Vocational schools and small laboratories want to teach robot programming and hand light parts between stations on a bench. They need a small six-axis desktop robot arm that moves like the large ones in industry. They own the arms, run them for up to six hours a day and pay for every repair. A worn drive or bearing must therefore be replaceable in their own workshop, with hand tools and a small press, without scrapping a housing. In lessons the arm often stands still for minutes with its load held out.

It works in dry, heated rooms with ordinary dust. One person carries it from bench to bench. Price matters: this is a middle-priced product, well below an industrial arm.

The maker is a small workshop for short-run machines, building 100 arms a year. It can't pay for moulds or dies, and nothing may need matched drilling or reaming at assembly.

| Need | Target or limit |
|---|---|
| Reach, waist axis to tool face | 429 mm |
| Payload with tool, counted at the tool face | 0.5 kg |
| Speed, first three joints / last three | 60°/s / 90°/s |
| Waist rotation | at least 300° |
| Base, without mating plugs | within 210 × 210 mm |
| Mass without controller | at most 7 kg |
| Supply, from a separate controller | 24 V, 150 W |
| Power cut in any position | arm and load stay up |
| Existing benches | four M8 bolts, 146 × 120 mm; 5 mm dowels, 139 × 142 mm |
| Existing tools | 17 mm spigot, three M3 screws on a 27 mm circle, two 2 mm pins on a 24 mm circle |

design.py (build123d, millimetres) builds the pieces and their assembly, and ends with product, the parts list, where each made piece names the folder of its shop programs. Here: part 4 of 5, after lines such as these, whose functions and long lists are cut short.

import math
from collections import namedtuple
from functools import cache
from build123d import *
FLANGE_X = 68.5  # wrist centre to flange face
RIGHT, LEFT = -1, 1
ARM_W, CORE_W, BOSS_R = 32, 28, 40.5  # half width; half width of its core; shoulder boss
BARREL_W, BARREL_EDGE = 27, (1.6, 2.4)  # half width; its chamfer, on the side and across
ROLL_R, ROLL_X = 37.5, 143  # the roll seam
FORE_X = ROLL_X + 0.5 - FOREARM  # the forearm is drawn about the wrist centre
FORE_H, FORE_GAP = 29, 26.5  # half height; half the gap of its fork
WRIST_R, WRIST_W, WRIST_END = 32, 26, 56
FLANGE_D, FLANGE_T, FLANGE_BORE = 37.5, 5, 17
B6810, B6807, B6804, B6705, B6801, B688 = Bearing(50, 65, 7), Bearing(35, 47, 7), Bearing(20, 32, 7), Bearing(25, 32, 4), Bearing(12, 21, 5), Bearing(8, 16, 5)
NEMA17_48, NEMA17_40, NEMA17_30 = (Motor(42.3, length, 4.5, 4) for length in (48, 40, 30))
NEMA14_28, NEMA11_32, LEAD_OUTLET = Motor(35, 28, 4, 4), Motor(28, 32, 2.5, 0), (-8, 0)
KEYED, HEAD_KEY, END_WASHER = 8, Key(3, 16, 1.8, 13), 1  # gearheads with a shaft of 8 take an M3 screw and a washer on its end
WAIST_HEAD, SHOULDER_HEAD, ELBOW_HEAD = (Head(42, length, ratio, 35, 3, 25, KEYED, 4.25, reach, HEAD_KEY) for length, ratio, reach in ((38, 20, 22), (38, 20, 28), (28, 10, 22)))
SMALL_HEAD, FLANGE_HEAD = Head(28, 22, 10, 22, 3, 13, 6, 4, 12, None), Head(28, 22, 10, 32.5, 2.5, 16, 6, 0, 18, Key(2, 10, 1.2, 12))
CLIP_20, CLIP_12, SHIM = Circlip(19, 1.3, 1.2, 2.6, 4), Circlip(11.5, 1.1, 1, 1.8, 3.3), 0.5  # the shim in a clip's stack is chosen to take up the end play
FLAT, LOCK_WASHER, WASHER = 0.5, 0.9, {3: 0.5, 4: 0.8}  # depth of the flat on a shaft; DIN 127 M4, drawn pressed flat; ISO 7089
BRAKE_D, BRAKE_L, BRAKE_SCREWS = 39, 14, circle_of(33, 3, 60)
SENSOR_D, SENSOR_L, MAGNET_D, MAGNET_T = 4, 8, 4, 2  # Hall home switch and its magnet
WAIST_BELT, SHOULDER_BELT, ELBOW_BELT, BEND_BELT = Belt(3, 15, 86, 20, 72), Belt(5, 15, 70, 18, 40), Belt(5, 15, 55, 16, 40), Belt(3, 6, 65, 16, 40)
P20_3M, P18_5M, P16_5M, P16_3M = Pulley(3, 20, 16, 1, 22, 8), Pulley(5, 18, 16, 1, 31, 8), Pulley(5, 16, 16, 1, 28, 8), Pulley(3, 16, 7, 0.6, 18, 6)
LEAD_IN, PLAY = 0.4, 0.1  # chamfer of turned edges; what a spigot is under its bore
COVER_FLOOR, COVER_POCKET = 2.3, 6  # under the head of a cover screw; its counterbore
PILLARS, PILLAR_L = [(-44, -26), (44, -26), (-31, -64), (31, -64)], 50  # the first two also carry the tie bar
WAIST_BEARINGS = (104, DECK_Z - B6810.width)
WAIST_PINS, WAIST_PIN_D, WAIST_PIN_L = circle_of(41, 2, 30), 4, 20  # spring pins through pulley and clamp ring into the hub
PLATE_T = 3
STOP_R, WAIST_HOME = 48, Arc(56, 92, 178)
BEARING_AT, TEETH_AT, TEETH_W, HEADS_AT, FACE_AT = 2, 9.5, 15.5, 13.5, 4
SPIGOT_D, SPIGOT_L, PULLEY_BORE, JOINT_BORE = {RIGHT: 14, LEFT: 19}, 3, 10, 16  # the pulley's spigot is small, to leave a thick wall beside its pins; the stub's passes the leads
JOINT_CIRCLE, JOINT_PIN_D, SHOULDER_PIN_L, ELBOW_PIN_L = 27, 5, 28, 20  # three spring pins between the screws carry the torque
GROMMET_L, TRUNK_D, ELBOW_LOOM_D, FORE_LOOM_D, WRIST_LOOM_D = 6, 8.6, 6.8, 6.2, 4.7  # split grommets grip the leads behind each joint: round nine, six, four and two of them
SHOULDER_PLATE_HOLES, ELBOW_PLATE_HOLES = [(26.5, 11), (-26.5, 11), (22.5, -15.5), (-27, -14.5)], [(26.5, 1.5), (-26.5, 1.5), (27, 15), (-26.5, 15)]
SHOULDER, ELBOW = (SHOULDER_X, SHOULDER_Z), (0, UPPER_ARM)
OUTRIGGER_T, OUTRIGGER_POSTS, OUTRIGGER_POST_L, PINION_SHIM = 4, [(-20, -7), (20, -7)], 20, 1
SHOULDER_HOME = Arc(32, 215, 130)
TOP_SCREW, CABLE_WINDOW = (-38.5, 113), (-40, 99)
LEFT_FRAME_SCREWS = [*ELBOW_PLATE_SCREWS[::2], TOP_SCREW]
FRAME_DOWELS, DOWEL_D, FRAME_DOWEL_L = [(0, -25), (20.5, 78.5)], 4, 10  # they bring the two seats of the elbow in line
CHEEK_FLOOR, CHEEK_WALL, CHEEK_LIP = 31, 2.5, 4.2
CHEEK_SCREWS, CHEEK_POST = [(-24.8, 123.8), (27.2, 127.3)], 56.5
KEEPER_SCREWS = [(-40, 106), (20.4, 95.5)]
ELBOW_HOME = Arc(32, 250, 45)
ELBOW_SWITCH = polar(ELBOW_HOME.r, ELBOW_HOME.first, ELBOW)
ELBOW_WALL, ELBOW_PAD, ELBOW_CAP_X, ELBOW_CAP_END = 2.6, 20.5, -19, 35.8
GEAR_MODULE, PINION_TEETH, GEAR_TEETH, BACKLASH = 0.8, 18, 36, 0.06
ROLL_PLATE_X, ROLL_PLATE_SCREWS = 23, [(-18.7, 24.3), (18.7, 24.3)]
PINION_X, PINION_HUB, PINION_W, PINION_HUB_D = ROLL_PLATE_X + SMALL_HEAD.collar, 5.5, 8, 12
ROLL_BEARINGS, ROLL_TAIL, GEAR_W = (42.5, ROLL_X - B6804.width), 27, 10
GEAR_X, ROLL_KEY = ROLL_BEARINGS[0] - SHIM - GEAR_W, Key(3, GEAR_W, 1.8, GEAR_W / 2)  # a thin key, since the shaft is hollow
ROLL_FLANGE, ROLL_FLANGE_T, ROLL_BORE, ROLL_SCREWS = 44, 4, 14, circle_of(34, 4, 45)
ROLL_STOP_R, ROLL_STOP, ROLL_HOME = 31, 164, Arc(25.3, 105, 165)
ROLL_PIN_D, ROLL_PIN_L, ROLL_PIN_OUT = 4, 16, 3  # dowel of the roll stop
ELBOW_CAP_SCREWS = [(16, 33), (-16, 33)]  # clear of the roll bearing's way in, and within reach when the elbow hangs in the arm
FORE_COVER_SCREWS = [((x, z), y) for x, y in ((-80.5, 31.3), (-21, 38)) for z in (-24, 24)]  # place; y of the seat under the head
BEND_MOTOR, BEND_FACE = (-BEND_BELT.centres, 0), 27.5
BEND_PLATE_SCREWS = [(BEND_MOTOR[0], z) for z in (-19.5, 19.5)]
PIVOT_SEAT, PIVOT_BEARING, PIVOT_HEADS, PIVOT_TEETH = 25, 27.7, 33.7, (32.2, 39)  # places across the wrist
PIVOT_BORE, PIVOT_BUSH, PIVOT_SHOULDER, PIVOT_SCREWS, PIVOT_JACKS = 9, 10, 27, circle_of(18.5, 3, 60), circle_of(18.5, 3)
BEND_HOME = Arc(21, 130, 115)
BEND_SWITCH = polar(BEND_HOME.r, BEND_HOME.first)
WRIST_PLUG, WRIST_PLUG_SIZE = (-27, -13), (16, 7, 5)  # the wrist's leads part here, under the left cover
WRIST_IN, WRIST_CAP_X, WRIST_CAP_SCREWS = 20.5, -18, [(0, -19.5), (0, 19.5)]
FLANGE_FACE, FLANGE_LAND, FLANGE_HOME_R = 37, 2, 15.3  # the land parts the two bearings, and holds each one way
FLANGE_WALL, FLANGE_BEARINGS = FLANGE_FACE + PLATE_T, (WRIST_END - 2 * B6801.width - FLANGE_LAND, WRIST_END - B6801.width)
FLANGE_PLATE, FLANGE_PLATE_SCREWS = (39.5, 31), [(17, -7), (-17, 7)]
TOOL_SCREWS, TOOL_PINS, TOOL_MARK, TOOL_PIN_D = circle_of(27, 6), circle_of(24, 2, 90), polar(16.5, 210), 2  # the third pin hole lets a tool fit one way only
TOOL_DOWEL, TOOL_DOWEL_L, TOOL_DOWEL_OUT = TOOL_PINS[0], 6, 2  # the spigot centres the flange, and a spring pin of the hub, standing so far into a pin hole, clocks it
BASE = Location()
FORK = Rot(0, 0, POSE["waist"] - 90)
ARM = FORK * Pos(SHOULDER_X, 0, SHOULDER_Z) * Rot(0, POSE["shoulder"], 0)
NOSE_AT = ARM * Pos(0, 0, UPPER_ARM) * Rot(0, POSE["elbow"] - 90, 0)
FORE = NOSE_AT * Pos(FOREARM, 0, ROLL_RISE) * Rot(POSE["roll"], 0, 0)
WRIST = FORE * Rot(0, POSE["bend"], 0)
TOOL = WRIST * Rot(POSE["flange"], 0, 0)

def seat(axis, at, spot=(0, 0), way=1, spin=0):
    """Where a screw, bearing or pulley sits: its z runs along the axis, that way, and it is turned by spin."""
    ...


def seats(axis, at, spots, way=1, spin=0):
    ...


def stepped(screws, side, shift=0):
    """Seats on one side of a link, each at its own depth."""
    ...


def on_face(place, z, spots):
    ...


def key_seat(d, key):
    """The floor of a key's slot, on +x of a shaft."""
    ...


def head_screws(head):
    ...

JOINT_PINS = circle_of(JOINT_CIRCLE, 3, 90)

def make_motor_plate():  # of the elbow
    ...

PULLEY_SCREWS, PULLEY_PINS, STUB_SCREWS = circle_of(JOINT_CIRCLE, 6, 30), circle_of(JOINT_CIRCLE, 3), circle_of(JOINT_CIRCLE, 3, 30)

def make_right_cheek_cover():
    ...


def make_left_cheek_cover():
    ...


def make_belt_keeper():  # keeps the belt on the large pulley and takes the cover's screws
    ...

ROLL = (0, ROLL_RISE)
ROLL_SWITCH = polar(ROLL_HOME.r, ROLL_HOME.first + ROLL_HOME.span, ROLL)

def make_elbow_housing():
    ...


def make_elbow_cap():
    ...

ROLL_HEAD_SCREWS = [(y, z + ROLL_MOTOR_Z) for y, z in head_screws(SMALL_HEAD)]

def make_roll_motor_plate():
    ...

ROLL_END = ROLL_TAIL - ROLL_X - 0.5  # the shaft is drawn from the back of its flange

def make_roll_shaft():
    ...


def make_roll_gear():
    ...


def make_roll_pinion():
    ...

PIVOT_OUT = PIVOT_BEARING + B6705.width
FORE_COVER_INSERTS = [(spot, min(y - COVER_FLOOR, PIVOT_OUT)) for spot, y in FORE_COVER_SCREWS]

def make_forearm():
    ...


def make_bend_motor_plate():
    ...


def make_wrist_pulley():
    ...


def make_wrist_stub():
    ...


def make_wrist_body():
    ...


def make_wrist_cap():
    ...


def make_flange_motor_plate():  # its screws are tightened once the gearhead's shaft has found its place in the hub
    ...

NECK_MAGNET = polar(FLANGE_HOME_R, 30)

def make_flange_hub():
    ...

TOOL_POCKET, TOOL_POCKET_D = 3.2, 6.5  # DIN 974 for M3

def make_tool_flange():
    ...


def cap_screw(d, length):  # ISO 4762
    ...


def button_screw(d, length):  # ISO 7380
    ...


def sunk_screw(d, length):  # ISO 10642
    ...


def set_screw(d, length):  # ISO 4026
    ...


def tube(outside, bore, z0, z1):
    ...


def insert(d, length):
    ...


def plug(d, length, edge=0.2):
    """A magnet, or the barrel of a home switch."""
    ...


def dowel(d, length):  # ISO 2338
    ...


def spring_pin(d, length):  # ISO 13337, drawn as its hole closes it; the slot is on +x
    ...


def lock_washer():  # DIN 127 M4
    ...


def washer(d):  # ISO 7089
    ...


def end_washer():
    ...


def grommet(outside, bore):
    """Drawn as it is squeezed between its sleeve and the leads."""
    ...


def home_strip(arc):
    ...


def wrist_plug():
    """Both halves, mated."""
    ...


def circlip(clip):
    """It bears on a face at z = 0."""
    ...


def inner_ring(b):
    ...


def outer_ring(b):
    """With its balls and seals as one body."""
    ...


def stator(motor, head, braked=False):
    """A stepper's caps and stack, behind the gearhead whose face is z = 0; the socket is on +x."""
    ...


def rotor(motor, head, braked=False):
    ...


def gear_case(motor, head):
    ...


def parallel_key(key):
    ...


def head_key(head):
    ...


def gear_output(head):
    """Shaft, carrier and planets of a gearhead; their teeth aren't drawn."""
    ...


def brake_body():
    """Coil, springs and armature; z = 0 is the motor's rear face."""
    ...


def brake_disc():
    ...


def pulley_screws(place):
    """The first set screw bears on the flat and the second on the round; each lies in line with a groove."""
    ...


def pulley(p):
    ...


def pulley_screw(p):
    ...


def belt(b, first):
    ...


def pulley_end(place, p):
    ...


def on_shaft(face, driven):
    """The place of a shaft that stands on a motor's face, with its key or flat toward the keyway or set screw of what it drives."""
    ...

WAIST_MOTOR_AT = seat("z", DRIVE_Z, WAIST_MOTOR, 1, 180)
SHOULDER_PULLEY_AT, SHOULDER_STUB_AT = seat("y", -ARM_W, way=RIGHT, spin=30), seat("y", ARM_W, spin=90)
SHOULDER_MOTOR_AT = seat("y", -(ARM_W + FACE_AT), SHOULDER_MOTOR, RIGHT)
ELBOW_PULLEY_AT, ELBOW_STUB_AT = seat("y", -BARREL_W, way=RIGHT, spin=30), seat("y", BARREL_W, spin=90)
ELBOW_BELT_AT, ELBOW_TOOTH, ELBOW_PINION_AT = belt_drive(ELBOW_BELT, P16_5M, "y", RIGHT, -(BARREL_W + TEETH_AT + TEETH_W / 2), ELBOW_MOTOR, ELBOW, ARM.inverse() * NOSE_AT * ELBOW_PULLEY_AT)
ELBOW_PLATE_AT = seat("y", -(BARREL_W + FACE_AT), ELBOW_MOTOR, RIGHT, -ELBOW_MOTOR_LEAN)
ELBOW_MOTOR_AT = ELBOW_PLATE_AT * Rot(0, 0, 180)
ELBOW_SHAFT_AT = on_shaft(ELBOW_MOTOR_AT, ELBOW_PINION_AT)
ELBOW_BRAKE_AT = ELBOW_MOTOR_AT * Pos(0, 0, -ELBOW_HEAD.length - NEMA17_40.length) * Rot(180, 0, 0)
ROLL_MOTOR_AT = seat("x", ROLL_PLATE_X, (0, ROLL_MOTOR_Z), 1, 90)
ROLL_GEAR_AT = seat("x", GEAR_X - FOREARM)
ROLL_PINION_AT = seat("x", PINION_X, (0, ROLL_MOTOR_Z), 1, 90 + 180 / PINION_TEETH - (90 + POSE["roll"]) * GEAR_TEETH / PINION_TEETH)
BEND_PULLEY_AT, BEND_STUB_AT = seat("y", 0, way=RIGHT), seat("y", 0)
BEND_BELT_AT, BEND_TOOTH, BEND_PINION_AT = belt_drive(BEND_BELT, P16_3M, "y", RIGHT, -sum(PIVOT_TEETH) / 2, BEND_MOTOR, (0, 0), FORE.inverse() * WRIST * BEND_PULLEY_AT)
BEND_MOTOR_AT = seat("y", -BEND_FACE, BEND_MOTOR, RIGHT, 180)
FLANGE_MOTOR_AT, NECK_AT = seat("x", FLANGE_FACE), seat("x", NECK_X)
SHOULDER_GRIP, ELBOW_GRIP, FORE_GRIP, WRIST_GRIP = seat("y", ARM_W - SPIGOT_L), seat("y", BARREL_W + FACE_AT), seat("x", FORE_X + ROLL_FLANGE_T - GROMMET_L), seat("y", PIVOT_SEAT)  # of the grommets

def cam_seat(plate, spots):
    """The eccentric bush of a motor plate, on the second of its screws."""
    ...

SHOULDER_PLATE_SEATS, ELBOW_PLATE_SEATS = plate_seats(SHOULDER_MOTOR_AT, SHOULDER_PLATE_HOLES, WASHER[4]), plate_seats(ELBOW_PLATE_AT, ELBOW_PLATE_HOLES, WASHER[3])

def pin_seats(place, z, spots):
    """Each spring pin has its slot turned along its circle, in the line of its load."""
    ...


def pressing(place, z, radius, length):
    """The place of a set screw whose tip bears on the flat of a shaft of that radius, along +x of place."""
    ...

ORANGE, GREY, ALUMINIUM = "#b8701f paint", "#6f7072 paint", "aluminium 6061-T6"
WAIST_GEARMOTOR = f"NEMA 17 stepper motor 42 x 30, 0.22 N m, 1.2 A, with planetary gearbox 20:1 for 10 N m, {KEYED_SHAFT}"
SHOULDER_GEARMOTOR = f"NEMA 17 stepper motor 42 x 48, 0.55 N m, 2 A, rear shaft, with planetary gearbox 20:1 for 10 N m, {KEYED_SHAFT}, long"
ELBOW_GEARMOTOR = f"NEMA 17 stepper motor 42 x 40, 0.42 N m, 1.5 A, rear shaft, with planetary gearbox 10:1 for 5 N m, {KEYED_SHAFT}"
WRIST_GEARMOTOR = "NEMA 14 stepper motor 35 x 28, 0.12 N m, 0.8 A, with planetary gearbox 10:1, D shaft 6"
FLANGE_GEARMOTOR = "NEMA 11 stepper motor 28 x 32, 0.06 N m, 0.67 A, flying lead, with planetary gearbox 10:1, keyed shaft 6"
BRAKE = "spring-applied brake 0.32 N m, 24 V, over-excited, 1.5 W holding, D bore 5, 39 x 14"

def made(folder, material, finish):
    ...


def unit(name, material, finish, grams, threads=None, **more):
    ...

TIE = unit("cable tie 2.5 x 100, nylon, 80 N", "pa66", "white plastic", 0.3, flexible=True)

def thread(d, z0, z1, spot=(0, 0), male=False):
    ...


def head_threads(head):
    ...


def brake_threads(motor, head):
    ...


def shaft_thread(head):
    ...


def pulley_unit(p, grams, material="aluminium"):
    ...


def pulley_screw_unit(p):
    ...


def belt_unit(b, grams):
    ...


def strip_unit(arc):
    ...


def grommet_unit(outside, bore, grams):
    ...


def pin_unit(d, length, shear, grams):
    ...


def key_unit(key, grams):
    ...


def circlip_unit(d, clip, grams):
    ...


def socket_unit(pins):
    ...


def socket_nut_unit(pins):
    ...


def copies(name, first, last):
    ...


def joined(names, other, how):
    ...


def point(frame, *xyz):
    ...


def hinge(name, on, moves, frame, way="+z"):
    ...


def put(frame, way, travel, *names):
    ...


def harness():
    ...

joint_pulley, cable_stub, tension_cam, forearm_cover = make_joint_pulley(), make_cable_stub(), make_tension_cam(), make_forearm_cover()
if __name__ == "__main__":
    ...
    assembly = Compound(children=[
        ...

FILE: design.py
        *[ARM * at * dowel(DOWEL_D, FRAME_DOWEL_L) for at in seats("y", -CHEEK_FLOOR, FRAME_DOWELS)],  # Dowel 4x10
        *[ARM * at * dowel(DOWEL_D, FRAME_DOWEL_L) for at in seats("y", CHEEK_FLOOR, FRAME_DOWELS, RIGHT)],  # Dowel 4x10
        *[ARM * at * insert(3, 4) for at in seats("y", CORE_W, LEFT_FRAME_SCREWS)],  # Insert M3x4
        *[ARM * at * button_screw(3, 8) for at in seats("y", -CHEEK_FLOOR, [TOP_SCREW], RIGHT)],  # Button screw M3x8
        *[ARM * at * button_screw(3, 8) for at in seats("y", CHEEK_FLOOR, LEFT_FRAME_SCREWS)],  # Button screw M3x8
        ARM * SHOULDER_PULLEY_AT * joint_pulley,  # Joint pulley-1
        *[ARM * at * spring_pin(JOINT_PIN_D, SHOULDER_PIN_L) for at in pin_seats(SHOULDER_PULLEY_AT, HEADS_AT, JOINT_PINS)],  # Spring pin 5x28
        ARM * SHOULDER_STUB_AT * cable_stub,  # Cable stub-1
        *[ARM * at * lock_washer() for at in seats("y", -ARM_W - HEADS_AT, PULLEY_SCREWS, RIGHT)],  # Spring washer M4
        *[ARM * at * lock_washer() for at in seats("y", ARM_W + HEADS_AT, STUB_SCREWS)],  # Spring washer M4
        *[ARM * at * cap_screw(4, 25) for at in seats("y", -ARM_W - HEADS_AT - LOCK_WASHER, PULLEY_SCREWS, RIGHT)],  # Cap screw M4x25
        *[ARM * at * cap_screw(4, 25) for at in seats("y", ARM_W + HEADS_AT + LOCK_WASHER, STUB_SCREWS)],  # Cap screw M4x25
        ARM * SHOULDER_STUB_AT * tube(JOINT_BORE - PLAY, JOINT_BORE - 1, -SPIGOT_L, HEADS_AT),  # Stub bush-1
        ARM * SHOULDER_GRIP * grommet(JOINT_BORE - 1, TRUNK_D),  # Shoulder grommet-1
        ARM * seat("y", ARM_W, way=RIGHT) * home_strip(SHOULDER_HOME),  # Shoulder home strip-1
        ARM * seat("y", -BARREL_W - BEARING_AT, ELBOW, RIGHT) * outer_ring(B6807),  # Bearing 6807 outer ring-3
        ARM * seat("y", -BARREL_W - BEARING_AT, ELBOW, RIGHT) * inner_ring(B6807),  # Bearing 6807 inner ring-3
        ARM * seat("y", BARREL_W + BEARING_AT, ELBOW) * outer_ring(B6807),  # Bearing 6807 outer ring-4
        ARM * seat("y", BARREL_W + BEARING_AT, ELBOW) * inner_ring(B6807),  # Bearing 6807 inner ring-4
        ARM * seat("y", CORE_W, ELBOW_SWITCH) * plug(SENSOR_D, SENSOR_L),  # Home switch-3
        ARM * ELBOW_MOTOR_AT * stator(NEMA17_40, ELBOW_HEAD, True),  # Elbow motor stator-1
        ARM * ELBOW_MOTOR_AT * rotor(NEMA17_40, ELBOW_HEAD, True),  # Elbow motor rotor-1
        ARM * ELBOW_MOTOR_AT * gear_case(NEMA17_40, ELBOW_HEAD),  # Elbow motor gear case-1
        ARM * ELBOW_SHAFT_AT * gear_output(ELBOW_HEAD),  # Elbow motor output-1
        ARM * ELBOW_BRAKE_AT * brake_disc(),  # Brake disc-2
        ARM * ELBOW_BRAKE_AT * brake_body(),  # Brake body-2
        *[ARM * at * cap_screw(2.5, 20) for at in on_face(ELBOW_BRAKE_AT, BRAKE_L, BRAKE_SCREWS)],  # Cap screw M2.5x20
        ARM * ELBOW_PLATE_AT * make_motor_plate(),  # Motor plate-1
        *[ARM * at * sunk_screw(3, 8) for at in on_face(ELBOW_PLATE_AT, PLATE_T, head_screws(ELBOW_HEAD))],  # Countersunk screw M3x8
        ARM * cam_seat(ELBOW_PLATE_AT, ELBOW_PLATE_HOLES) * tension_cam,  # Tension cam-2
        *[ARM * at * lock_washer() for at in ELBOW_PLATE_SEATS[:2]],  # Spring washer M4
        *[ARM * ELBOW_PLATE_SEATS[0] * Pos(0, 0, LOCK_WASHER) * cap_screw(4, 16)],  # Cap screw M4x16
        *[ARM * ELBOW_PLATE_SEATS[1] * Pos(0, 0, LOCK_WASHER) * cap_screw(4, 20)],  # Cap screw M4x20
        *[ARM * at * washer(3) for at in on_face(ELBOW_PLATE_AT, PLATE_T, ELBOW_PLATE_HOLES[2:])],  # Washer M3
        *[ARM * at * button_screw(3, 12) for at in ELBOW_PLATE_SEATS[2:]],  # Button screw M3x12
        ARM * ELBOW_SHAFT_AT * head_key(ELBOW_HEAD),  # Key-3

        ARM * ELBOW_PINION_AT * pulley(P16_5M),  # Pulley 5M 16-1
        ARM * pulley_end(ELBOW_PINION_AT, P16_5M) * end_washer(),  # End washer-3
        *[ARM * pulley_end(ELBOW_PINION_AT, P16_5M) * Pos(0, 0, END_WASHER) * button_screw(3, 8)],  # Button screw M3x8
        ARM * ELBOW_BELT_AT * belt(ELBOW_BELT, ELBOW_TOOTH),  # Elbow belt-1
        *[ARM * at * insert(3, 4) for at in seats("y", PLATE_T - CHEEK_POST, KEEPER_SCREWS, RIGHT)],  # Insert M3x4
        ARM * seat("y", PLATE_T - CHEEK_POST, way=RIGHT) * make_belt_keeper(),  # Belt keeper-1
        *[ARM * at * sunk_screw(3, 8) for at in seats("y", -CHEEK_POST, KEEPER_SCREWS, RIGHT)],  # Countersunk screw M3x8
        *[ARM * at * insert(3, 4) for at in seats("y", CHEEK_POST, CHEEK_SCREWS)],  # Insert M3x4
        ARM * make_right_cheek_cover(),  # Right cheek cover-1
        ARM * make_left_cheek_cover(),  # Left cheek cover-1
        *[ARM * at * button_screw(3, 6) for at in seats("y", -CHEEK_POST - COVER_FLOOR, CHEEK_SCREWS, RIGHT)],  # Button screw M3x6
        *[ARM * at * button_screw(3, 6) for at in seats("y", CHEEK_POST + COVER_FLOOR, CHEEK_SCREWS)],  # Button screw M3x6
        # Elbow housing
        NOSE_AT * make_elbow_housing(),  # Elbow housing-1
        *[NOSE_AT * at * insert(4, 6) for at in seats("y", -BARREL_W, PULLEY_SCREWS, RIGHT)],  # Insert M4x6
        *[NOSE_AT * at * insert(4, 6) for at in seats("y", BARREL_W, STUB_SCREWS)],  # Insert M4x6
        NOSE_AT * ELBOW_PULLEY_AT * joint_pulley,  # Joint pulley-2
        *[NOSE_AT * at * spring_pin(JOINT_PIN_D, ELBOW_PIN_L) for at in pin_seats(ELBOW_PULLEY_AT, HEADS_AT, JOINT_PINS)],  # Spring pin 5x20
        NOSE_AT * ELBOW_STUB_AT * cable_stub,  # Cable stub-2
        *[NOSE_AT * at * lock_washer() for at in seats("y", -BARREL_W - HEADS_AT, PULLEY_SCREWS, RIGHT)],  # Spring washer M4
        *[NOSE_AT * at * lock_washer() for at in seats("y", BARREL_W + HEADS_AT, STUB_SCREWS)],  # Spring washer M4
        *[NOSE_AT * at * cap_screw(4, 20) for at in seats("y", -BARREL_W - HEADS_AT - LOCK_WASHER, PULLEY_SCREWS, RIGHT)],  # Cap screw M4x20
        *[NOSE_AT * at * cap_screw(4, 20) for at in seats("y", BARREL_W + HEADS_AT + LOCK_WASHER, STUB_SCREWS)],  # Cap screw M4x20
        NOSE_AT * ELBOW_STUB_AT * tube(JOINT_BORE - PLAY, JOINT_BORE - 1, -SPIGOT_L, HEADS_AT),  # Stub bush-2
        NOSE_AT * ELBOW_GRIP * grommet(JOINT_BORE - 1, ELBOW_LOOM_D),  # Elbow grommet-1
        NOSE_AT * seat("y", BARREL_W, way=RIGHT) * home_strip(ELBOW_HOME),  # Elbow home strip-1
        NOSE_AT * seat("x", ROLL_BEARINGS[0], ROLL) * outer_ring(B6804),  # Bearing 6804 outer ring-1
        NOSE_AT * seat("x", ROLL_BEARINGS[0], ROLL) * inner_ring(B6804),  # Bearing 6804 inner ring-1
        NOSE_AT * seat("x", ROLL_BEARINGS[1], ROLL) * outer_ring(B6804),  # Bearing 6804 outer ring-2
        NOSE_AT * seat("x", ROLL_BEARINGS[1], ROLL) * inner_ring(B6804),  # Bearing 6804 inner ring-2
        NOSE_AT * seat("x", ROLL_X - SENSOR_L, ROLL_SWITCH) * plug(SENSOR_D, SENSOR_L),  # Home switch-4
        NOSE_AT * ROLL_MOTOR_AT * stator(NEMA14_28, SMALL_HEAD),  # Wrist motor stator-1
        NOSE_AT * ROLL_MOTOR_AT * rotor(NEMA14_28, SMALL_HEAD),  # Wrist motor rotor-1
        NOSE_AT * ROLL_MOTOR_AT * gear_case(NEMA14_28, SMALL_HEAD),  # Wrist motor gear case-1
        NOSE_AT * on_shaft(ROLL_MOTOR_AT, ROLL_PINION_AT) * gear_output(SMALL_HEAD),  # Wrist motor output-1
        NOSE_AT * seat("x", ROLL_PLATE_X) * make_roll_motor_plate(),  # Roll motor plate-1
        *[NOSE_AT * at * sunk_screw(3, 8) for at in seats("x", ROLL_PLATE_X + PLATE_T, ROLL_HEAD_SCREWS)],  # Countersunk screw M3x8
        *[NOSE_AT * at * insert(3, 4) for at in seats("x", ROLL_PLATE_X + PLATE_T, ROLL_PLATE_SCREWS, -1)],  # Insert M3x4
        *[NOSE_AT * at * cap_screw(3, 8) for at in seats("x", ROLL_PLATE_X, ROLL_PLATE_SCREWS, -1)],  # Cap screw M3x8
        NOSE_AT * ROLL_PINION_AT * make_roll_pinion(),  # Roll pinion-1
        NOSE_AT * pressing(ROLL_PINION_AT, PINION_HUB / 2, SMALL_HEAD.shaft / 2, 3) * set_screw(3, 3),  # Set screw M3x3-1
        *[NOSE_AT * at * insert(3, 4) for at in seats("x", ELBOW_CAP_X, ELBOW_CAP_SCREWS, -1)],  # Insert M3x4
        NOSE_AT * make_elbow_cap(),  # Elbow cap-1
        *[NOSE_AT * at * button_screw(3, 6) for at in seats("x", ELBOW_CAP_X - COVER_FLOOR, ELBOW_CAP_SCREWS, -1)],  # Button screw M3x6
        # Forearm
        FORE * make_forearm(),  # Forearm-1
        *[FORE * at * insert(3, 4) for at in seats("x", FORE_X + ROLL_FLANGE_T, ROLL_SCREWS, -1)],  # Insert M3x4
        FORE * seat("x", FORE_X) * make_roll_shaft(),  # Roll shaft-1
        *[FORE * at * sunk_screw(3, 10) for at in seats("x", FORE_X, ROLL_SCREWS, -1)],  # Countersunk screw M3x10
        FORE * seat("x", FORE_X - ROLL_PIN_OUT, (0, ROLL_STOP_R)) * dowel(ROLL_PIN_D, ROLL_PIN_L),  # Roll stop pin-1
        FORE * seat("x", FORE_X) * home_strip(ROLL_HOME),  # Roll home strip-1
        FORE * ROLL_GEAR_AT * tube(26, 20.1, GEAR_W, GEAR_W + SHIM),  # Shim ring-1
        FORE * seat("x", FORE_X) * tube(ROLL_BORE - PLAY, ROLL_BORE - 1, ROLL_END, ROLL_FLANGE_T),  # Shaft liner-1
        FORE * FORE_GRIP * grommet(ROLL_BORE - 1, FORE_LOOM_D),  # Shaft grommet-1
        FORE * ROLL_GEAR_AT * Rot(0, 0, -90) * circlip(CLIP_20),  # Circlip 20-1
        FORE * ROLL_GEAR_AT * make_roll_gear(),  # Roll gear-1
        FORE * ROLL_GEAR_AT * key_seat(B6804.bore, ROLL_KEY) * parallel_key(ROLL_KEY),  # Roll key-1
        FORE * seat("y", -PIVOT_BEARING, way=RIGHT) * outer_ring(B6705),  # Bearing 6705 outer ring-1
        FORE * seat("y", -PIVOT_BEARING, way=RIGHT) * inner_ring(B6705),  # Bearing 6705 inner ring-1
        FORE * seat("y", PIVOT_BEARING) * outer_ring(B6705),  # Bearing 6705 outer ring-2
        FORE * seat("y", PIVOT_BEARING) * inner_ring(B6705),  # Bearing 6705 inner ring-2
        FORE * seat("y", FORE_GAP, BEND_SWITCH) * plug(SENSOR_D, SENSOR_L),  # Home switch-5
        FORE * seat("y", PIVOT_OUT, WRIST_PLUG) * wrist_plug(),  # Wrist plug-1
        FORE * BEND_MOTOR_AT * stator(NEMA14_28, SMALL_HEAD),  # Wrist motor stator-2
        FORE * BEND_MOTOR_AT * rotor(NEMA14_28, SMALL_HEAD),  # Wrist motor rotor-2
        FORE * BEND_MOTOR_AT * gear_case(NEMA14_28, SMALL_HEAD),  # Wrist motor gear case-2
        FORE * on_shaft(BEND_MOTOR_AT, BEND_PINION_AT) * gear_output(SMALL_HEAD),  # Wrist motor output-2
        FORE * BEND_MOTOR_AT * make_bend_motor_plate(),  # Bend motor plate-1
        *[FORE * at * sunk_screw(3, 8) for at in on_face(BEND_MOTOR_AT, PLATE_T, head_screws(SMALL_HEAD))],  # Countersunk screw M3x8
        *[FORE * at * insert(3, 4) for at in seats("y", -BEND_FACE, BEND_PLATE_SCREWS, RIGHT)],  # Insert M3x4
        *[FORE * at * button_screw(3, 8) for at in seats("y", -BEND_FACE - PLATE_T, BEND_PLATE_SCREWS, RIGHT)],  # Button screw M3x8
        FORE * BEND_PINION_AT * pulley(P16_3M),  # Pulley 3M 16-1
        *[FORE * at * pulley_screw(P16_3M) for at in pulley_screws(BEND_PINION_AT)],  # Pulley 3M 16 set screw
        FORE * BEND_BELT_AT * belt(BEND_BELT, BEND_TOOTH),  # Bend belt-1
        FORE * Rot(180, 0, 0) * forearm_cover,  # Forearm cover-1
        FORE * forearm_cover,  # Forearm cover-2
        *[FORE * at * insert(3, 4) for at in stepped(FORE_COVER_INSERTS, RIGHT)],  # Insert M3x4
        *[FORE * at * button_screw(3, 6) for at in stepped(FORE_COVER_SCREWS[:2], RIGHT)],  # Button screw M3x6
        *[FORE * at * button_screw(3, 10) for at in stepped(FORE_COVER_SCREWS[2:], RIGHT)],  # Button screw M3x10
        *[FORE * at * insert(3, 4) for at in stepped(FORE_COVER_INSERTS, LEFT)],  # Insert M3x4
        *[FORE * at * button_screw(3, 6) for at in stepped(FORE_COVER_SCREWS[:2], LEFT)],  # Button screw M3x6
        *[FORE * at * button_screw(3, 10) for at in stepped(FORE_COVER_SCREWS[2:], LEFT)],  # Button screw M3x10
        # Wrist
        WRIST * make_wrist_body(),  # Wrist body-1
        WRIST * BEND_PULLEY_AT * make_wrist_pulley(),  # Wrist pulley-1
        WRIST * BEND_STUB_AT * make_wrist_stub(),  # Wrist stub-1
        WRIST * WRIST_GRIP * grommet(PIVOT_BUSH, WRIST_LOOM_D),  # Wrist grommet-1
        *[WRIST * at * insert(3, 4) for at in seats("y", -PIVOT_SEAT, PIVOT_SCREWS, RIGHT)],  # Insert M3x4
        *[WRIST * at * insert(3, 4) for at in seats("y", PIVOT_SEAT, PIVOT_SCREWS)],  # Insert M3x4
        *[WRIST * at * sunk_screw(3, 12) for at in seats("y", -PIVOT_HEADS, PIVOT_SCREWS, RIGHT)],  # Countersunk screw M3x12
        *[WRIST * at * sunk_screw(3, 12) for at in seats("y", PIVOT_HEADS, PIVOT_SCREWS)],  # Countersunk screw M3x12
        WRIST * seat("y", WRIST_W, way=RIGHT) * home_strip(BEND_HOME),  # Bend home strip-1
        WRIST * seat("x", FLANGE_BEARINGS[0]) * outer_ring(B6801),  # Bearing 6801 outer ring-1
        WRIST * seat("x", FLANGE_BEARINGS[0]) * inner_ring(B6801),  # Bearing 6801 inner ring-1
        WRIST * seat("x", FLANGE_BEARINGS[1]) * outer_ring(B6801),  # Bearing 6801 outer ring-2
        WRIST * seat("x", FLANGE_BEARINGS[1]) * inner_ring(B6801),  # Bearing 6801 inner ring-2
        WRIST * seat("x", WRIST_END - SENSOR_L, (FLANGE_HOME_R, 0)) * plug(SENSOR_D, SENSOR_L),  # Home switch-6
        WRIST * FLANGE_MOTOR_AT * stator(NEMA11_32, FLANGE_HEAD),  # Flange motor stator-1
        WRIST * FLANGE_MOTOR_AT * rotor(NEMA11_32, FLANGE_HEAD),  # Flange motor rotor-1
        WRIST * FLANGE_MOTOR_AT * gear_case(NEMA11_32, FLANGE_HEAD),  # Flange motor gear case-1
        TOOL * FLANGE_MOTOR_AT * gear_output(FLANGE_HEAD),  # Flange motor output-1
        WRIST * FLANGE_MOTOR_AT * make_flange_motor_plate(),  # Flange motor plate-1
        *[WRIST * at * sunk_screw(2.5, 8) for at in on_face(FLANGE_MOTOR_AT, PLATE_T, head_screws(FLANGE_HEAD))],  # Countersunk screw M2.5x8
        *[WRIST * at * insert(3, 4) for at in seats("x", FLANGE_WALL, FLANGE_PLATE_SCREWS, -1)],  # Insert M3x4
        *[WRIST * at * cap_screw(3, 8) for at in seats("x", FLANGE_FACE, FLANGE_PLATE_SCREWS, -1)],  # Cap screw M3x8
        *[WRIST * at * insert(3, 4) for at in seats("x", WRIST_CAP_X, WRIST_CAP_SCREWS, -1)],  # Insert M3x4
        WRIST * make_wrist_cap(),  # Wrist cap-1
        *[WRIST * at * button_screw(3, 6) for at in seats("x", WRIST_CAP_X - COVER_FLOOR, WRIST_CAP_SCREWS, -1)],  # Button screw M3x6
        # Flange
        TOOL * NECK_AT * make_flange_hub(),  # Flange hub-1
        TOOL * seat("x", FLANGE_BEARINGS[0]) * tube(16, 12.1, -SHIM, 0),  # Hub shim-1
        TOOL * seat("x", FLANGE_BEARINGS[0] - SHIM) * circlip(CLIP_12),  # Circlip 12-1
        TOOL * FLANGE_MOTOR_AT * head_key(FLANGE_HEAD),  # Flange key-1
        TOOL * NECK_AT * Pos(*NECK_MAGNET) * plug(MAGNET_D, MAGNET_T),  # Home magnet-1
        TOOL * seat("x", FLANGE_X - FLANGE_T + TOOL_DOWEL_OUT, TOOL_DOWEL, 1) * spring_pin(TOOL_PIN_D, TOOL_DOWEL_L),  # Spring pin 2x6-1
        TOOL * seat("x", FLANGE_X - FLANGE_T) * make_tool_flange(),  # Tool flange-1
        *[TOOL * at * cap_screw(3, 8) for at in seats("x", FLANGE_X - TOOL_POCKET, TOOL_SCREWS)],  # Cap screw M3x8
    ])

    product = {
        "name": "Six-axis desktop arm",
        "yearly": 100,
        "pieces": {
            "Base housing": made("base_housing", "ASA", GREY),
            "Foot plate": made("foot_plate", ALUMINIUM, "#3a3a3c paint"),
            "Connector panel": made("connector_panel", ALUMINIUM, "aluminium"),
            "Junction board": made("junction_board", "FR4", "green plastic"),
            "Deck": made("deck", ALUMINIUM, "aluminium"),
            "Bearing carrier": made("bearing_carrier", ALUMINIUM, "aluminium"),
            "Waist spacer": made("waist_spacer", ALUMINIUM, "aluminium"),
            "Drive plate": made("drive_plate", ALUMINIUM, "aluminium"),
            "Tie bar": made("tie_bar", ALUMINIUM, "aluminium"),
            "Shoulder fork": made("shoulder_fork", "ASA", ORANGE),
            "Waist hub": made("waist_hub", ALUMINIUM, "aluminium"),
            "Clamp ring": made("clamp_ring", ALUMINIUM, "aluminium"),
            "Waist pulley": made("waist_pulley", "ASA", "black plastic"),
            "Hub spacer": made("hub_spacer", ALUMINIUM, "aluminium"),
            "Shoulder motor plate": made("shoulder_motor_plate", ALUMINIUM, "aluminium"),
            "Outrigger": made("outrigger", ALUMINIUM, "aluminium"),
            "Tension cam": made("tension_cam", "brass C360", "brass"),
            "Motor plate": made("motor_plate", ALUMINIUM, "aluminium"),
            "Cable bridge": made("cable_bridge", "ASA", "black plastic"),
            "Right fork cover": made("right_fork_cover", "ASA", ORANGE),
            "Left fork cover": made("left_fork_cover", "ASA", ORANGE),
            "Arm core": made("arm_core", "ASA", ORANGE),
            "Right arm frame": made("right_arm_frame", "ASA", ORANGE),
            "Left arm frame": made("left_arm_frame", "ASA", ORANGE),
            "Joint pulley": made("joint_pulley", ALUMINIUM, "aluminium"),
            "Cable stub": made("cable_stub", ALUMINIUM, "aluminium"),
            "Belt keeper": made("belt_keeper", ALUMINIUM, "aluminium"),
            "Right cheek cover": made("right_cheek_cover", "ASA", ORANGE),
            "Left cheek cover": made("left_cheek_cover", "ASA", ORANGE),
            "Elbow housing": made("elbow_housing", "ASA", ORANGE),
            "Roll motor plate": made("roll_motor_plate", ALUMINIUM, "aluminium"),
            "Roll pinion": made("roll_pinion", "steel C45", "blackened steel"),
            "Elbow cap": made("elbow_cap", "ASA", ORANGE),
            "Forearm": made("forearm", "ASA", ORANGE),
            "Roll shaft": made("roll_shaft", ALUMINIUM, "aluminium"),
            "Roll gear": made("roll_gear", "steel C45", "blackened steel"),
            "Bend motor plate": made("bend_motor_plate", ALUMINIUM, "aluminium"),
            "Forearm cover": made("forearm_cover", "ASA", ORANGE),
            "Wrist body": made("wrist_body", "ASA", ORANGE),
            "Wrist pulley": made("wrist_pulley", ALUMINIUM, "aluminium"),
            "Wrist stub": made("wrist_stub", ALUMINIUM, "aluminium"),
            "Wrist cap": made("wrist_cap", "ASA", ORANGE),
            "Flange motor plate": made("flange_motor_plate", ALUMINIUM, "aluminium"),
            "Flange hub": made("flange_hub", ALUMINIUM, ORANGE),
            "Tool flange": made("tool_flange", ALUMINIUM, "#77797c aluminium"),
            "Socket 8 pins": socket_unit(8),
            "Nut of socket 8 pins": socket_nut_unit(8),
            "Socket 9 pins": socket_unit(9),
            "Nut of socket 9 pins": socket_nut_unit(9),
            "Socket 10 pins": socket_unit(10),
            "Nut of socket 10 pins": socket_nut_unit(10),
            "Socket 7 pins": socket_unit(7),
            "Nut of socket 7 pins": socket_nut_unit(7),
            "Socket 4 pins": socket_unit(4),
            "Nut of socket 4 pins": socket_nut_unit(4),
            "Standoff M3": unit("male-female hexagon standoff M3 x 8 + 4, 5.5 across flats, brass", "brass", "brass", 1.6, [thread(3, 8, 2), thread(3, 0, -4, male=True)]),
            "Bearing 6810 outer ring": unit("thin section bearing 50 x 65 x 7, radial, 6.1 kN", "steel", "steel", 32),
            "Bearing 6810 inner ring": unit("thin section bearing 50 x 65 x 7, radial, 6.1 kN", "steel", "steel", 20),
            "Spring washer M4": unit("spring lock washer M4, DIN 127 B, 4.1 x 7.6 x 0.9", "spring steel", "blackened steel", 0.2),
            "Home switch": unit("Hall switch in a 4 x 8 barrel with three leads, 5 V, 5 mA, open collector, switching at 5 mT", "PBT-GF30", "black plastic", 1),
            "Waist home strip": strip_unit(WAIST_HOME),
            "Shoulder home strip": strip_unit(SHOULDER_HOME),
            "Elbow home strip": strip_unit(ELBOW_HOME),
            "Roll home strip": strip_unit(ROLL_HOME),
            "Bend home strip": strip_unit(BEND_HOME),
            "Pillar": unit("hexagon standoff M4 x 50, female-female, 7 across flats, aluminium", "aluminium", "aluminium", 5, [thread(4, 0, 10), thread(4, PILLAR_L, PILLAR_L - 10)]),
            "Cable tie": TIE,
            "Lead tie": TIE,
            "Spring pin 2x6": pin_unit(TOOL_PIN_D, TOOL_DOWEL_L, 1.5, 0.1),
            "Spring pin 4x20": pin_unit(WAIST_PIN_D, WAIST_PIN_L, 8, 0.8),
            "Spring pin 5x28": pin_unit(JOINT_PIN_D, SHOULDER_PIN_L, 10.4, 1.5),
            "Spring pin 5x20": pin_unit(JOINT_PIN_D, ELBOW_PIN_L, 10.4, 1.1),
            "Waist motor stator": unit(WAIST_GEARMOTOR, "steel", "black paint", 150),
            "Waist motor rotor": unit(WAIST_GEARMOTOR, "steel", "steel", 40),
            "Waist motor gear case": unit(WAIST_GEARMOTOR, "steel", "steel", 170, head_threads(WAIST_HEAD)),
            "Waist motor output": unit(WAIST_GEARMOTOR, "steel", "steel", 90, shaft_thread(WAIST_HEAD)),
            "Key": key_unit(HEAD_KEY, 1.08),
            "Roll key": key_unit(ROLL_KEY, 0.66),
            "Flange key": key_unit(FLANGE_HEAD.key, 0.3),
            "End washer": unit("penny washer M3, 12 x 1, zinc steel", "steel", "zinc steel", 0.8),
            "Pulley 3M 20": pulley_unit(P20_3M, 10),
            "Waist belt": belt_unit(WAIST_BELT, 9),
            "Bearing 6807 outer ring": unit("thin section bearing 35 x 47 x 7, radial, 4.7 kN", "steel", "steel", 18),
            "Bearing 6807 inner ring": unit("thin section bearing 35 x 47 x 7, radial, 4.7 kN", "steel", "steel", 11),
            "Shoulder motor stator": unit(SHOULDER_GEARMOTOR, "steel", "black paint", 290, brake_threads(NEMA17_48, SHOULDER_HEAD)),
            "Shoulder motor rotor": unit(SHOULDER_GEARMOTOR, "steel", "steel", 80),
            "Shoulder motor gear case": unit(SHOULDER_GEARMOTOR, "steel", "steel", 170, head_threads(SHOULDER_HEAD)),
            "Shoulder motor output": unit(SHOULDER_GEARMOTOR, "steel", "steel", 90, shaft_thread(SHOULDER_HEAD)),
            "Brake disc": unit(BRAKE, "steel", "steel", 8),
            "Brake body": unit(BRAKE, "steel", "blackened steel", 72),
            "Pulley 5M 18": pulley_unit(P18_5M, 70, "steel"),
            "Pinion shim": unit("shim ring 8 x 10 x 1, steel", "steel", "steel", 0.2),
            "Outrigger post": unit("hexagon standoff M4 x 20, female-female, 7 across flats, steel", "steel", "zinc steel", 5, [thread(4, 0, 8), thread(4, OUTRIGGER_POST_L, OUTRIGGER_POST_L - 8)]),
            "Shoulder belt": belt_unit(SHOULDER_BELT, 20),
            "Trunk grommet": grommet_unit(JOINT_BORE - 1, 8, 0.9),
            "Stub bush": unit("nylon cable bush 16 x 15, 17 long", "PA6", "white plastic", 0.4),
            "Shoulder grommet": grommet_unit(JOINT_BORE - 1, 8, 0.9),
            "Elbow grommet": grommet_unit(JOINT_BORE - 1, 6, 1),
            "Elbow motor stator": unit(ELBOW_GEARMOTOR, "steel", "black paint", 220, brake_threads(NEMA17_40, ELBOW_HEAD)),
            "Elbow motor rotor": unit(ELBOW_GEARMOTOR, "steel", "steel", 60),
            "Elbow motor gear case": unit(ELBOW_GEARMOTOR, "steel", "steel", 125, head_threads(ELBOW_HEAD)),
            "Elbow motor output": unit(ELBOW_GEARMOTOR, "steel", "steel", 65, shaft_thread(ELBOW_HEAD)),
            "Pulley 5M 16": pulley_unit(P16_5M, 19),
            "Elbow belt": belt_unit(ELBOW_BELT, 16),
            "Wrist motor stator": unit(WRIST_GEARMOTOR, "steel", "black paint", 100),
            "Wrist motor rotor": unit(WRIST_GEARMOTOR, "steel", "steel", 30),
            "Wrist motor gear case": unit(WRIST_GEARMOTOR, "steel", "steel", 50, head_threads(SMALL_HEAD)),
            "Wrist motor output": unit(WRIST_GEARMOTOR, "steel", "steel", 20),
            "Shim ring": unit("shim ring 20 x 26 x 0.5, steel", "steel", "steel", 0.8),
            "Shaft liner": unit("nylon sleeve 14 x 13, 120.5 long", "PA6", "white plastic", 2.6),
            "Shaft grommet": grommet_unit(ROLL_BORE - 1, 5.5, 0.8),
            "Circlip 20": circlip_unit(B6804.bore, CLIP_20, 1.3),
            "Circlip 12": circlip_unit(B6801.bore, CLIP_12, 0.5),
            "Hub shim": unit("shim ring 12 x 16 x 0.5, steel", "steel", "steel", 0.3),
            "Bearing 6705 outer ring": unit("thin section bearing 25 x 32 x 4, radial, 1.1 kN", "steel", "steel", 4),
            "Bearing 6705 inner ring": unit("thin section bearing 25 x 32 x 4, radial, 1.1 kN", "steel", "steel", 3),
            "Pulley 3M 16": pulley_unit(P16_3M, 4),
            "Pulley 3M 16 set screw": pulley_screw_unit(P16_3M),
            "Bend belt": belt_unit(BEND_BELT, 3),
            "Wrist grommet": grommet_unit(PIVOT_BUSH, 4, 0.5),
            "Wrist plug": unit("wire-to-wire plug and socket, 8 pins in two rows, keyed and latched, with cable grips, 50 V, 2 A", "PBT-GF30", "black plastic", 1.5),
            "Flange motor stator": unit(FLANGE_GEARMOTOR, "steel", "black paint", 85),
            "Flange motor rotor": unit(FLANGE_GEARMOTOR, "steel", "steel", 25),
            "Flange motor gear case": unit(FLANGE_GEARMOTOR, "steel", "steel", 50, head_threads(FLANGE_HEAD)),
            "Flange motor output": unit(FLANGE_GEARMOTOR, "steel", "steel", 20),
            "Bearing 688 inner ring": {"bought": "BEARING 688"}, "Bearing 688 outer ring": {"bought": "BEARING 688"}, "Bearing 6801 inner ring": {"bought": "BEARING 6801"},
            "Bearing 6801 outer ring": {"bought": "BEARING 6801"}, "Bearing 6804 inner ring": {"bought": "BEARING 6804"}, "Bearing 6804 outer ring": {"bought": "BEARING 6804"},
            "Button screw M3x6": {"bought": "ISO7380 M3x6"}, "Button screw M3x8": {"bought": "ISO7380 M3x8"}, "Button screw M3x10": {"bought": "ISO7380 M3x10"},
            "Button screw M3x12": {"bought": "ISO7380 M3x12"}, "Button screw M4x10": {"bought": "ISO7380 M4x10"}, "Countersunk screw M2.5x8": {"bought": "ISO10642 M2.5x8"},
            "Cap screw M2.5x20": {"bought": "ISO4762 M2.5x20"}, "Cap screw M3x8": {"bought": "ISO4762 M3x8"}, "Cap screw M4x6": {"bought": "ISO4762 M4x6"},
            "Cap screw M4x10": {"bought": "ISO4762 M4x10"}, "Cap screw M4x12": {"bought": "ISO4762 M4x12"}, "Cap screw M4x16": {"bought": "ISO4762 M4x16"},
            "Cap screw M4x20": {"bought": "ISO4762 M4x20"}, "Cap screw M4x25": {"bought": "ISO4762 M4x25"}, "Countersunk screw M3x8": {"bought": "ISO10642 M3x8"},
            "Countersunk screw M3x10": {"bought": "ISO10642 M3x10"}, "Countersunk screw M3x12": {"bought": "ISO10642 M3x12"},
            "Countersunk screw M4x10": {"bought": "ISO10642 M4x10"}, "Countersunk screw M4x12": {"bought": "ISO10642 M4x12"},
            "Dowel 4x10": {"bought": "ISO2338 4x10"}, "Home magnet": {"bought": "MAGNET 4x2"}, "Insert M3x4": {"bought": "INSERT M3x4"}, "Insert M4x6": {"bought": "INSERT M4x6"},
            "Insert M4x8": {"bought": "INSERT M4x8"}, "Nut M4": {"bought": "ISO4032 M4"}, "Roll stop pin": {"bought": "ISO2338 4x16"},
            "Set screw M3x3": {"bought": "ISO4026 M3x3"}, "Waist stop pin": {"bought": "ISO2338 8x24"},
            "Washer M3": {"bought": "ISO7089 M3"}, "Washer M4": {"bought": "ISO7089 M4"},
        },
        "bodies": {
            "base": ["Base housing-1"],
            "fork": [*copies("Bearing 6807 outer ring", 1, 2), *copies("Bearing 6810 inner ring", 1, 2), "Bearing 688 outer ring-1", "Brake body-1",
                *copies("Button screw M3x6", 9, 14), *copies("Button screw M4x10", 1, 2), "Cable bridge-1", "Trunk grommet-1", "Lead tie-1", *copies("Cap screw M2.5x20", 1, 3),
                *copies("Cap screw M4x12", 5, 10), "Cap screw M4x16-1", *copies("Cap screw M4x20", 1, 3), "Clamp ring-1", *copies("Countersunk screw M3x8", 5, 8),
                *copies("Countersunk screw M4x10", 7, 8), *copies("Countersunk screw M4x12", 9, 17), *copies("Spring pin 4x20", 1, 2), "Home switch-2", "Hub spacer-1",
                *copies("Insert M3x4", 5, 10), *copies("Insert M4x6", 1, 6), *copies("Insert M4x8", 9, 12), "Left fork cover-1", *copies("Nut M4", 1, 3), "Outrigger-1",
                *copies("Outrigger post", 1, 2), "Right fork cover-1", "Shoulder belt-1", "Shoulder fork-1", "Shoulder motor gear case-1", "Shoulder motor plate-1",
                "Shoulder motor stator-1", *copies("Spring washer M4", 2, 11), "Tension cam-1", "Waist home strip-1", "Waist hub-1", "Waist pulley-1", "Waist stop pin-1",
                *copies("Washer M4", 3, 7)],
            "waist rotor": ["Waist motor rotor-1"],
            "waist pinion": ["Button screw M3x8-1", "End washer-1", "Key-1", "Pulley 3M 20-1", "Waist motor output-1"],

            "upper arm": ["Arm core-1", *copies("Bearing 6807 inner ring", 1, 2), *copies("Bearing 6807 outer ring", 3, 4), "Belt keeper-1", "Brake body-2",
                *copies("Button screw M3x12", 1, 2), *copies("Button screw M3x6", 15, 18), *copies("Button screw M3x8", 3, 6), "Cable stub-1", *copies("Cap screw M2.5x20", 4, 6),
                "Cap screw M4x16-2", "Cap screw M4x20-4", *copies("Cap screw M4x25", 1, 9), *copies("Countersunk screw M3x8", 9, 14), *copies("Dowel 4x10", 1, 4),
                *copies("Spring pin 5x28", 1, 3), "Elbow belt-1", "Elbow motor gear case-1", "Elbow motor stator-1", "Home switch-3", *copies("Insert M3x4", 11, 20),
                *copies("Insert M4x8", 13, 23), "Joint pulley-1", "Left arm frame-1", "Left cheek cover-1", "Motor plate-1", "Right arm frame-1", "Right cheek cover-1",
                "Shoulder grommet-1", "Shoulder home strip-1", *copies("Spring washer M4", 12, 22), "Stub bush-1", "Tension cam-2", *copies("Washer M3", 1, 2)],
            "shoulder rotor": ["Brake disc-1", "Shoulder motor rotor-1"],
            "shoulder pinion": ["Bearing 688 inner ring-1", "Button screw M3x8-2", "End washer-2", "Key-2", "Pinion shim-1", "Pulley 5M 18-1", "Shoulder motor output-1"],
            "elbow housing": [*copies("Bearing 6804 outer ring", 1, 2), *copies("Bearing 6807 inner ring", 3, 4), *copies("Button screw M3x6", 19, 20), "Cable stub-2",
                *copies("Cap screw M3x8", 1, 2), *copies("Cap screw M4x20", 5, 13), *copies("Countersunk screw M3x8", 15, 18), *copies("Spring pin 5x20", 1, 3), "Elbow cap-1",
                "Elbow grommet-1", "Elbow home strip-1", "Elbow housing-1", "Home switch-4", *copies("Insert M3x4", 21, 24), *copies("Insert M4x6", 7, 15), "Joint pulley-2",
                "Roll motor plate-1", *copies("Spring washer M4", 23, 31), "Stub bush-2", "Wrist motor gear case-1", "Wrist motor stator-1"],
            "elbow rotor": ["Brake disc-2", "Elbow motor rotor-1"],
            "elbow pinion": ["Button screw M3x8-7", "Elbow motor output-1", "End washer-3", "Key-3", "Pulley 5M 16-1"],
            "forearm": [*copies("Bearing 6705 outer ring", 1, 2), *copies("Bearing 6804 inner ring", 1, 2), "Bend belt-1", "Bend motor plate-1",
                *copies("Button screw M3x10", 1, 4), *copies("Button screw M3x6", 21, 24), *copies("Button screw M3x8", 8, 9), "Circlip 20-1",
                *copies("Countersunk screw M3x10", 1, 4), *copies("Countersunk screw M3x8", 19, 22), "Forearm-1", *copies("Forearm cover", 1, 2), "Home switch-5",
                *copies("Insert M3x4", 25, 38), "Roll gear-1", "Roll home strip-1", "Roll shaft-1", "Roll stop pin-1", "Roll key-1", "Shaft grommet-1", "Shaft liner-1",
                "Shim ring-1", "Wrist motor gear case-2", "Wrist motor stator-2", "Wrist plug-1"],
            "roll rotor": ["Wrist motor rotor-1"],
            "roll pinion": ["Roll pinion-1", "Set screw M3x3-1", "Wrist motor output-1"],
            "wrist": [*copies("Bearing 6705 inner ring", 1, 2), *copies("Bearing 6801 outer ring", 1, 2), "Bend home strip-1", *copies("Button screw M3x6", 25, 26),
                *copies("Cap screw M3x8", 3, 4), *copies("Countersunk screw M2.5x8", 1, 4), *copies("Countersunk screw M3x12", 1, 6), "Flange motor gear case-1",
                "Flange motor plate-1", "Flange motor stator-1", "Home switch-6", *copies("Insert M3x4", 39, 48), "Wrist body-1", "Wrist cap-1", "Wrist grommet-1", "Wrist pulley-1", "Wrist stub-1"],
            "bend rotor": ["Wrist motor rotor-2"],
            "bend pinion": ["Pulley 3M 16-1", *copies("Pulley 3M 16 set screw", 1, 2), "Wrist motor output-2"],
            "flange": [*copies("Bearing 6801 inner ring", 1, 2), *copies("Cap screw M3x8", 5, 10), "Circlip 12-1", "Spring pin 2x6-1", "Flange hub-1", "Flange key-1", "Flange motor output-1",
                "Home magnet-1", "Hub shim-1", "Tool flange-1"],
            "flange rotor": ["Flange motor rotor-1"],
        },
        # Bearings are pressed into their housings; the journals are a light press in them, and are jacked out for service
        # At shoulder, elbow and bend each bearing is first pressed onto its pulley or stub on the bench, by its inner ring; the pair is then pressed into its seat by the outer ring
        # The spring pins are driven last, through stacks that are screwed up: they take up the pitch error of holes that were drilled apart, and leave no play
        # "glue" is epoxy. Set screws, and drive screws without a spring washer, take thread lock
        "joins": [
            *joined(copies("Insert M3x4", 1, 4), "Base housing-1", "press"), *joined(copies("Insert M4x8", 1, 8), "Base housing-1", "press"),
            *joined(copies("Bearing 6810 outer ring", 1, 2), "Bearing carrier-1", "press"), ["Home switch-1", "Deck-1", "glue"], ["Cable tie-1", "Standoff M3-5", "tie"],
            ["Key-1", "Waist motor output-1", "press"], *joined(copies("Bearing 6807 outer ring", 1, 2), "Shoulder fork-1", "press"),
            *joined(copies("Insert M3x4", 5, 8), "Shoulder fork-1", "press"), *joined(copies("Insert M4x6", 1, 6), "Shoulder fork-1", "press"),
            *joined(copies("Insert M4x8", 9, 12), "Shoulder fork-1", "press"), ["Home switch-2", "Shoulder fork-1", "glue"], ["Waist home strip-1", "Shoulder fork-1", "glue"],
            ["Waist stop pin-1", "Shoulder fork-1", "glue"], *joined(copies("Spring pin 4x20", 1, 2), "Waist hub-1", "press"), ["Bearing 6807 inner ring-1", "Joint pulley-1", "press"],
            *joined(copies("Spring pin 5x28", 1, 3), "Joint pulley-1", "press"), ["Bearing 6807 inner ring-2", "Cable stub-1", "press"],
            ["Bearing 688 outer ring-1", "Outrigger-1", "press"], ["Key-2", "Shoulder motor output-1", "press"], ["Lead tie-1", "Shoulder fork-1", "tie"],
            *joined(copies("Insert M3x4", 9, 10), "Cable bridge-1", "press"), ["Left arm frame-1", "Arm core-1", "glue"], ["Right arm frame-1", "Arm core-1", "glue"],
            *joined(copies("Dowel 4x10", 1, 4), "Arm core-1", "press"), *joined(copies("Insert M3x4", 11, 16), "Arm core-1", "press"),
            *joined(copies("Insert M4x8", 13, 23), "Arm core-1", "press"), ["Stub bush-1", "Cable stub-1", "glue"], ["Shoulder grommet-1", "Stub bush-1", "press"],
            ["Home switch-3", "Left arm frame-1", "glue"], ["Shoulder home strip-1", "Left arm frame-1", "glue"], ["Bearing 6807 outer ring-3", "Right arm frame-1", "press"],
            *joined(copies("Insert M3x4", 17, 18), "Right arm frame-1", "press"), ["Bearing 6807 inner ring-3", "Joint pulley-2", "press"],
            *joined(copies("Spring pin 5x20", 1, 3), "Joint pulley-2", "press"), ["Bearing 6807 outer ring-4", "Left arm frame-1", "press"],
            *joined(copies("Insert M3x4", 19, 20), "Left arm frame-1", "press"), ["Bearing 6807 inner ring-4", "Cable stub-2", "press"],
            ["Key-3", "Elbow motor output-1", "press"], *joined(copies("Bearing 6804 outer ring", 1, 2), "Elbow housing-1", "press"),
            *joined(copies("Insert M3x4", 21, 24), "Elbow housing-1", "press"), *joined(copies("Insert M4x6", 7, 15), "Elbow housing-1", "press"),
            ["Stub bush-2", "Cable stub-2", "glue"], ["Elbow grommet-1", "Stub bush-2", "press"], ["Elbow home strip-1", "Elbow housing-1", "glue"],
            ["Home switch-4", "Elbow housing-1", "glue"], *joined(copies("Bearing 6804 inner ring", 1, 2), "Roll shaft-1", "press"),
            *joined(copies("Bearing 6705 outer ring", 1, 2), "Forearm-1", "press"), *joined(copies("Insert M3x4", 25, 38), "Forearm-1", "press"),
            ["Home switch-5", "Forearm-1", "glue"], ["Roll home strip-1", "Forearm-1", "glue"], ["Roll stop pin-1", "Forearm-1", "glue"], ["Wrist plug-1", "Forearm-1", "glue"],
            ["Shaft liner-1", "Roll shaft-1", "glue"], ["Shaft grommet-1", "Shaft liner-1", "press"], ["Circlip 20-1", "Roll shaft-1", "snap"],
            ["Bearing 6705 inner ring-1", "Wrist pulley-1", "press"], ["Bearing 6705 inner ring-2", "Wrist stub-1", "press"], ["Wrist grommet-1", "Wrist stub-1", "press"],
            *joined(copies("Bearing 6801 outer ring", 1, 2), "Wrist body-1", "press"), *joined(copies("Insert M3x4", 39, 48), "Wrist body-1", "press"),
            ["Bend home strip-1", "Wrist body-1", "glue"], ["Home switch-6", "Wrist body-1", "glue"], *joined(copies("Bearing 6801 inner ring", 1, 2), "Flange hub-1", "press"),
            ["Spring pin 2x6-1", "Flange hub-1", "press"], ["Home magnet-1", "Flange hub-1", "glue"], ["Circlip 12-1", "Flange hub-1", "snap"], ["Flange key-1", "Flange motor output-1", "press"],
        ],
        "joints": [
            hinge("waist", "base", "fork", Pos(0, 0, WAIST_BEARINGS[1])),
            hinge("shoulder", "fork", "upper arm", ARM, "+y"),
            hinge("elbow", "upper arm", "elbow housing", NOSE_AT, "+y"),
            hinge("roll", "elbow housing", "forearm", FORE * Pos(FORE_X, 0, 0), "+x"),
            hinge("bend", "forearm", "wrist", WRIST, "+y"),
            hinge("flange", "wrist", "flange", TOOL * Pos(WRIST_END, 0, 0), "+x"),
            hinge("waist pinion", "base", "waist pinion", WAIST_MOTOR_AT),
            hinge("waist rotor", "base", "waist rotor", WAIST_MOTOR_AT),
            hinge("shoulder pinion", "fork", "shoulder pinion", FORK * SHOULDER_MOTOR_AT, "-z"),
            hinge("shoulder rotor", "fork", "shoulder rotor", FORK * SHOULDER_MOTOR_AT, "-z"),
            hinge("elbow pinion", "upper arm", "elbow pinion", ARM * ELBOW_MOTOR_AT, "-z"),
            hinge("elbow rotor", "upper arm", "elbow rotor", ARM * ELBOW_MOTOR_AT, "-z"),
            hinge("roll pinion", "elbow housing", "roll pinion", NOSE_AT * ROLL_MOTOR_AT),
            hinge("roll rotor", "elbow housing", "roll rotor", NOSE_AT * ROLL_MOTOR_AT),
            hinge("bend pinion", "forearm", "bend pinion", FORE * BEND_MOTOR_AT, "-z"),
            hinge("bend rotor", "forearm", "bend rotor", FORE * BEND_MOTOR_AT, "-z"),
            hinge("flange rotor", "wrist", "flange rotor", WRIST * FLANGE_MOTOR_AT),
        ],
        "couples": [
            {"follows": "waist pinion", "drive": "waist", "between": ["Pulley 3M 20-1", "Waist pulley-1"], "belt": "Waist belt-1"},
            {"follows": "waist rotor", "drive": "waist pinion", "ratio": WAIST_HEAD.ratio, "between": ["Waist motor rotor-1", "Waist motor output-1"], "unit": True},
            {"follows": "shoulder pinion", "drive": "shoulder", "between": ["Pulley 5M 18-1", "Joint pulley-1"], "belt": "Shoulder belt-1"},
            {"follows": "shoulder rotor", "drive": "shoulder pinion", "ratio": SHOULDER_HEAD.ratio, "between": ["Shoulder motor rotor-1", "Shoulder motor output-1"], "unit": True},
            {"follows": "elbow pinion", "drive": "elbow", "between": ["Pulley 5M 16-1", "Joint pulley-2"], "belt": "Elbow belt-1"},
            {"follows": "elbow rotor", "drive": "elbow pinion", "ratio": ELBOW_HEAD.ratio, "between": ["Elbow motor rotor-1", "Elbow motor output-1"], "unit": True},
            {"follows": "roll pinion", "drive": "roll", "ratio": -GEAR_TEETH / PINION_TEETH, "between": ["Roll pinion-1", "Roll gear-1"]},
            {"follows": "roll rotor", "drive": "roll pinion", "ratio": SMALL_HEAD.ratio, "between": ["Wrist motor rotor-1", "Wrist motor output-1"], "unit": True},
            {"follows": "bend pinion", "drive": "bend", "between": ["Pulley 3M 16-1", "Wrist pulley-1"], "belt": "Bend belt-1"},
            {"follows": "bend rotor", "drive": "bend pinion", "ratio": SMALL_HEAD.ratio, "between": ["Wrist motor rotor-2", "Wrist motor output-2"], "unit": True},
            {"follows": "flange rotor", "drive": "flange", "ratio": FLANGE_HEAD.ratio, "between": ["Flange motor rotor-1", "Flange motor output-1"], "unit": True},
        ],
        # At rest every axis but the waist keeps its running current, and so holds with its rated torque. When shoulder and elbow have both stood for 10 s, the controller closes their brakes
        # (14 and 8 N m at the joints) and only then halves their current; it restores the current before it opens the brakes again.
        "drives": [  # reductions: 72, 44.4, 25, 20, 25 and 10 to 1. Rated: at running current, 70 % of full; peak: at full current, for a second
            {"joint": "waist", "by": ["Waist motor stator-1", "Waist motor rotor-1"], "rated": 4, "peak": 7, "speed": 60},
            {"joint": "shoulder", "by": ["Shoulder motor stator-1", "Shoulder motor rotor-1"], "rated": 10, "peak": 18, "speed": 60, "brake": True},
            {"joint": "elbow", "by": ["Elbow motor stator-1", "Elbow motor rotor-1"], "rated": 5, "peak": 8, "speed": 60, "brake": True},
            {"joint": "roll", "by": ["Wrist motor stator-1", "Wrist motor rotor-1"], "rated": 1, "peak": 1.8, "speed": 90},
            {"joint": "bend", "by": ["Wrist motor stator-2", "Wrist motor rotor-2"], "rated": 1, "peak": 2, "speed": 90},
            {"joint": "flange", "by": ["Flange motor stator-1", "Flange motor rotor-1"], "rated": 0.2, "peak": 0.45, "speed": 90},
        ],
        "tools": [{"on": "Tool flange-1", "at": point(TOOL, FLANGE_X, 0, 0), "payload_kg": 0.5}],  # a tool is held by longer screws in three of the six holes, and located by the bore and the pin holes
        # Supply: a controller in a box of its own, 24 V 150 W, with six chopper drivers of 2.5 A and a latching stop button. Its relay drops the drivers' rail and the brakes' rail, so the brakes close
        # whatever Q1 does; its back contacts short the windings of roll and bend, so that the wrist can only creep.
        # Rails: motor phases, 24 V chopped, by sockets of 8, 9 and 10 pins, which can't be swapped; by the 4-pin socket, 24 V for the board through F1 (0.2 A), and 24 V for the brakes from the stop relay through F2 (0.5 A),
        # 1.4 A for 0.2 s and then 0.2 A; 5 V 40 mA from the switching regulator U1 for the home switches, through F3 (0.1 A), which a short in their leads trips.
        # Motors, at full current: waist (0.8 A) J1 to J6, shoulder (2 A) J1 to J7, elbow (1.5 A) J2 to J8, roll (0.8 A) J2 to J9, bend (0.8 A) J3 to J10, flange (0.67 A) J3 to J11; a driver and a black lead each.
        # Brakes: shoulder on J18 and elbow on J19, pulled open with 16.5 W each and held with 1.5 W, as RELEASE chops Q1; F2 opens if Q1 stays on; freewheel diode D3; a red lead each.
        # Home switches: waist to flange on J12 to J17, a grey lead each; filtered, and taken by J4 and the 7-pin socket to the controller's inputs. The flange's two leads part at the wrist plug.
        "cables": harness(),
        "order": [
            {"put": ["Base housing-1"]},
            put(BASE, "-z", 12, *copies("Insert M4x8", 1, 4)),
            put(BASE, "+z", 25, *copies("Insert M4x8", 5, 8)),
            put(BASE, "+y", 8, *copies("Insert M3x4", 1, 4)),
            {"group": "deck", "steps": [
                {"put": ["Bearing carrier-1"]},
                put(BASE, "+z", 30, "Bearing 6810 outer ring-1", "Bearing 6810 inner ring-1"),
                put(BASE, "+z", 25, "Waist spacer-1", "Hub spacer-1"),
                put(BASE, "+z", 10, "Bearing 6810 outer ring-2", "Bearing 6810 inner ring-2"),
                put(BASE, "+z", 10, "Deck-1"),
                put(BASE, "+z", 15, *copies("Countersunk screw M4x10", 1, 6), "Spring washer M4-1", "Home switch-1"),
                put(BASE, "+z", 10, "Cap screw M4x6-1"),
                put(BASE, "-z", 10, *copies("Pillar", 1, 4)),
                put(BASE, "+z", 15, *copies("Countersunk screw M4x12", 5, 8)),]},
            put(BASE, "+z", 90, "@deck"),
            put(BASE, "+z", 25, *copies("Cap screw M4x10", 1, 4)),
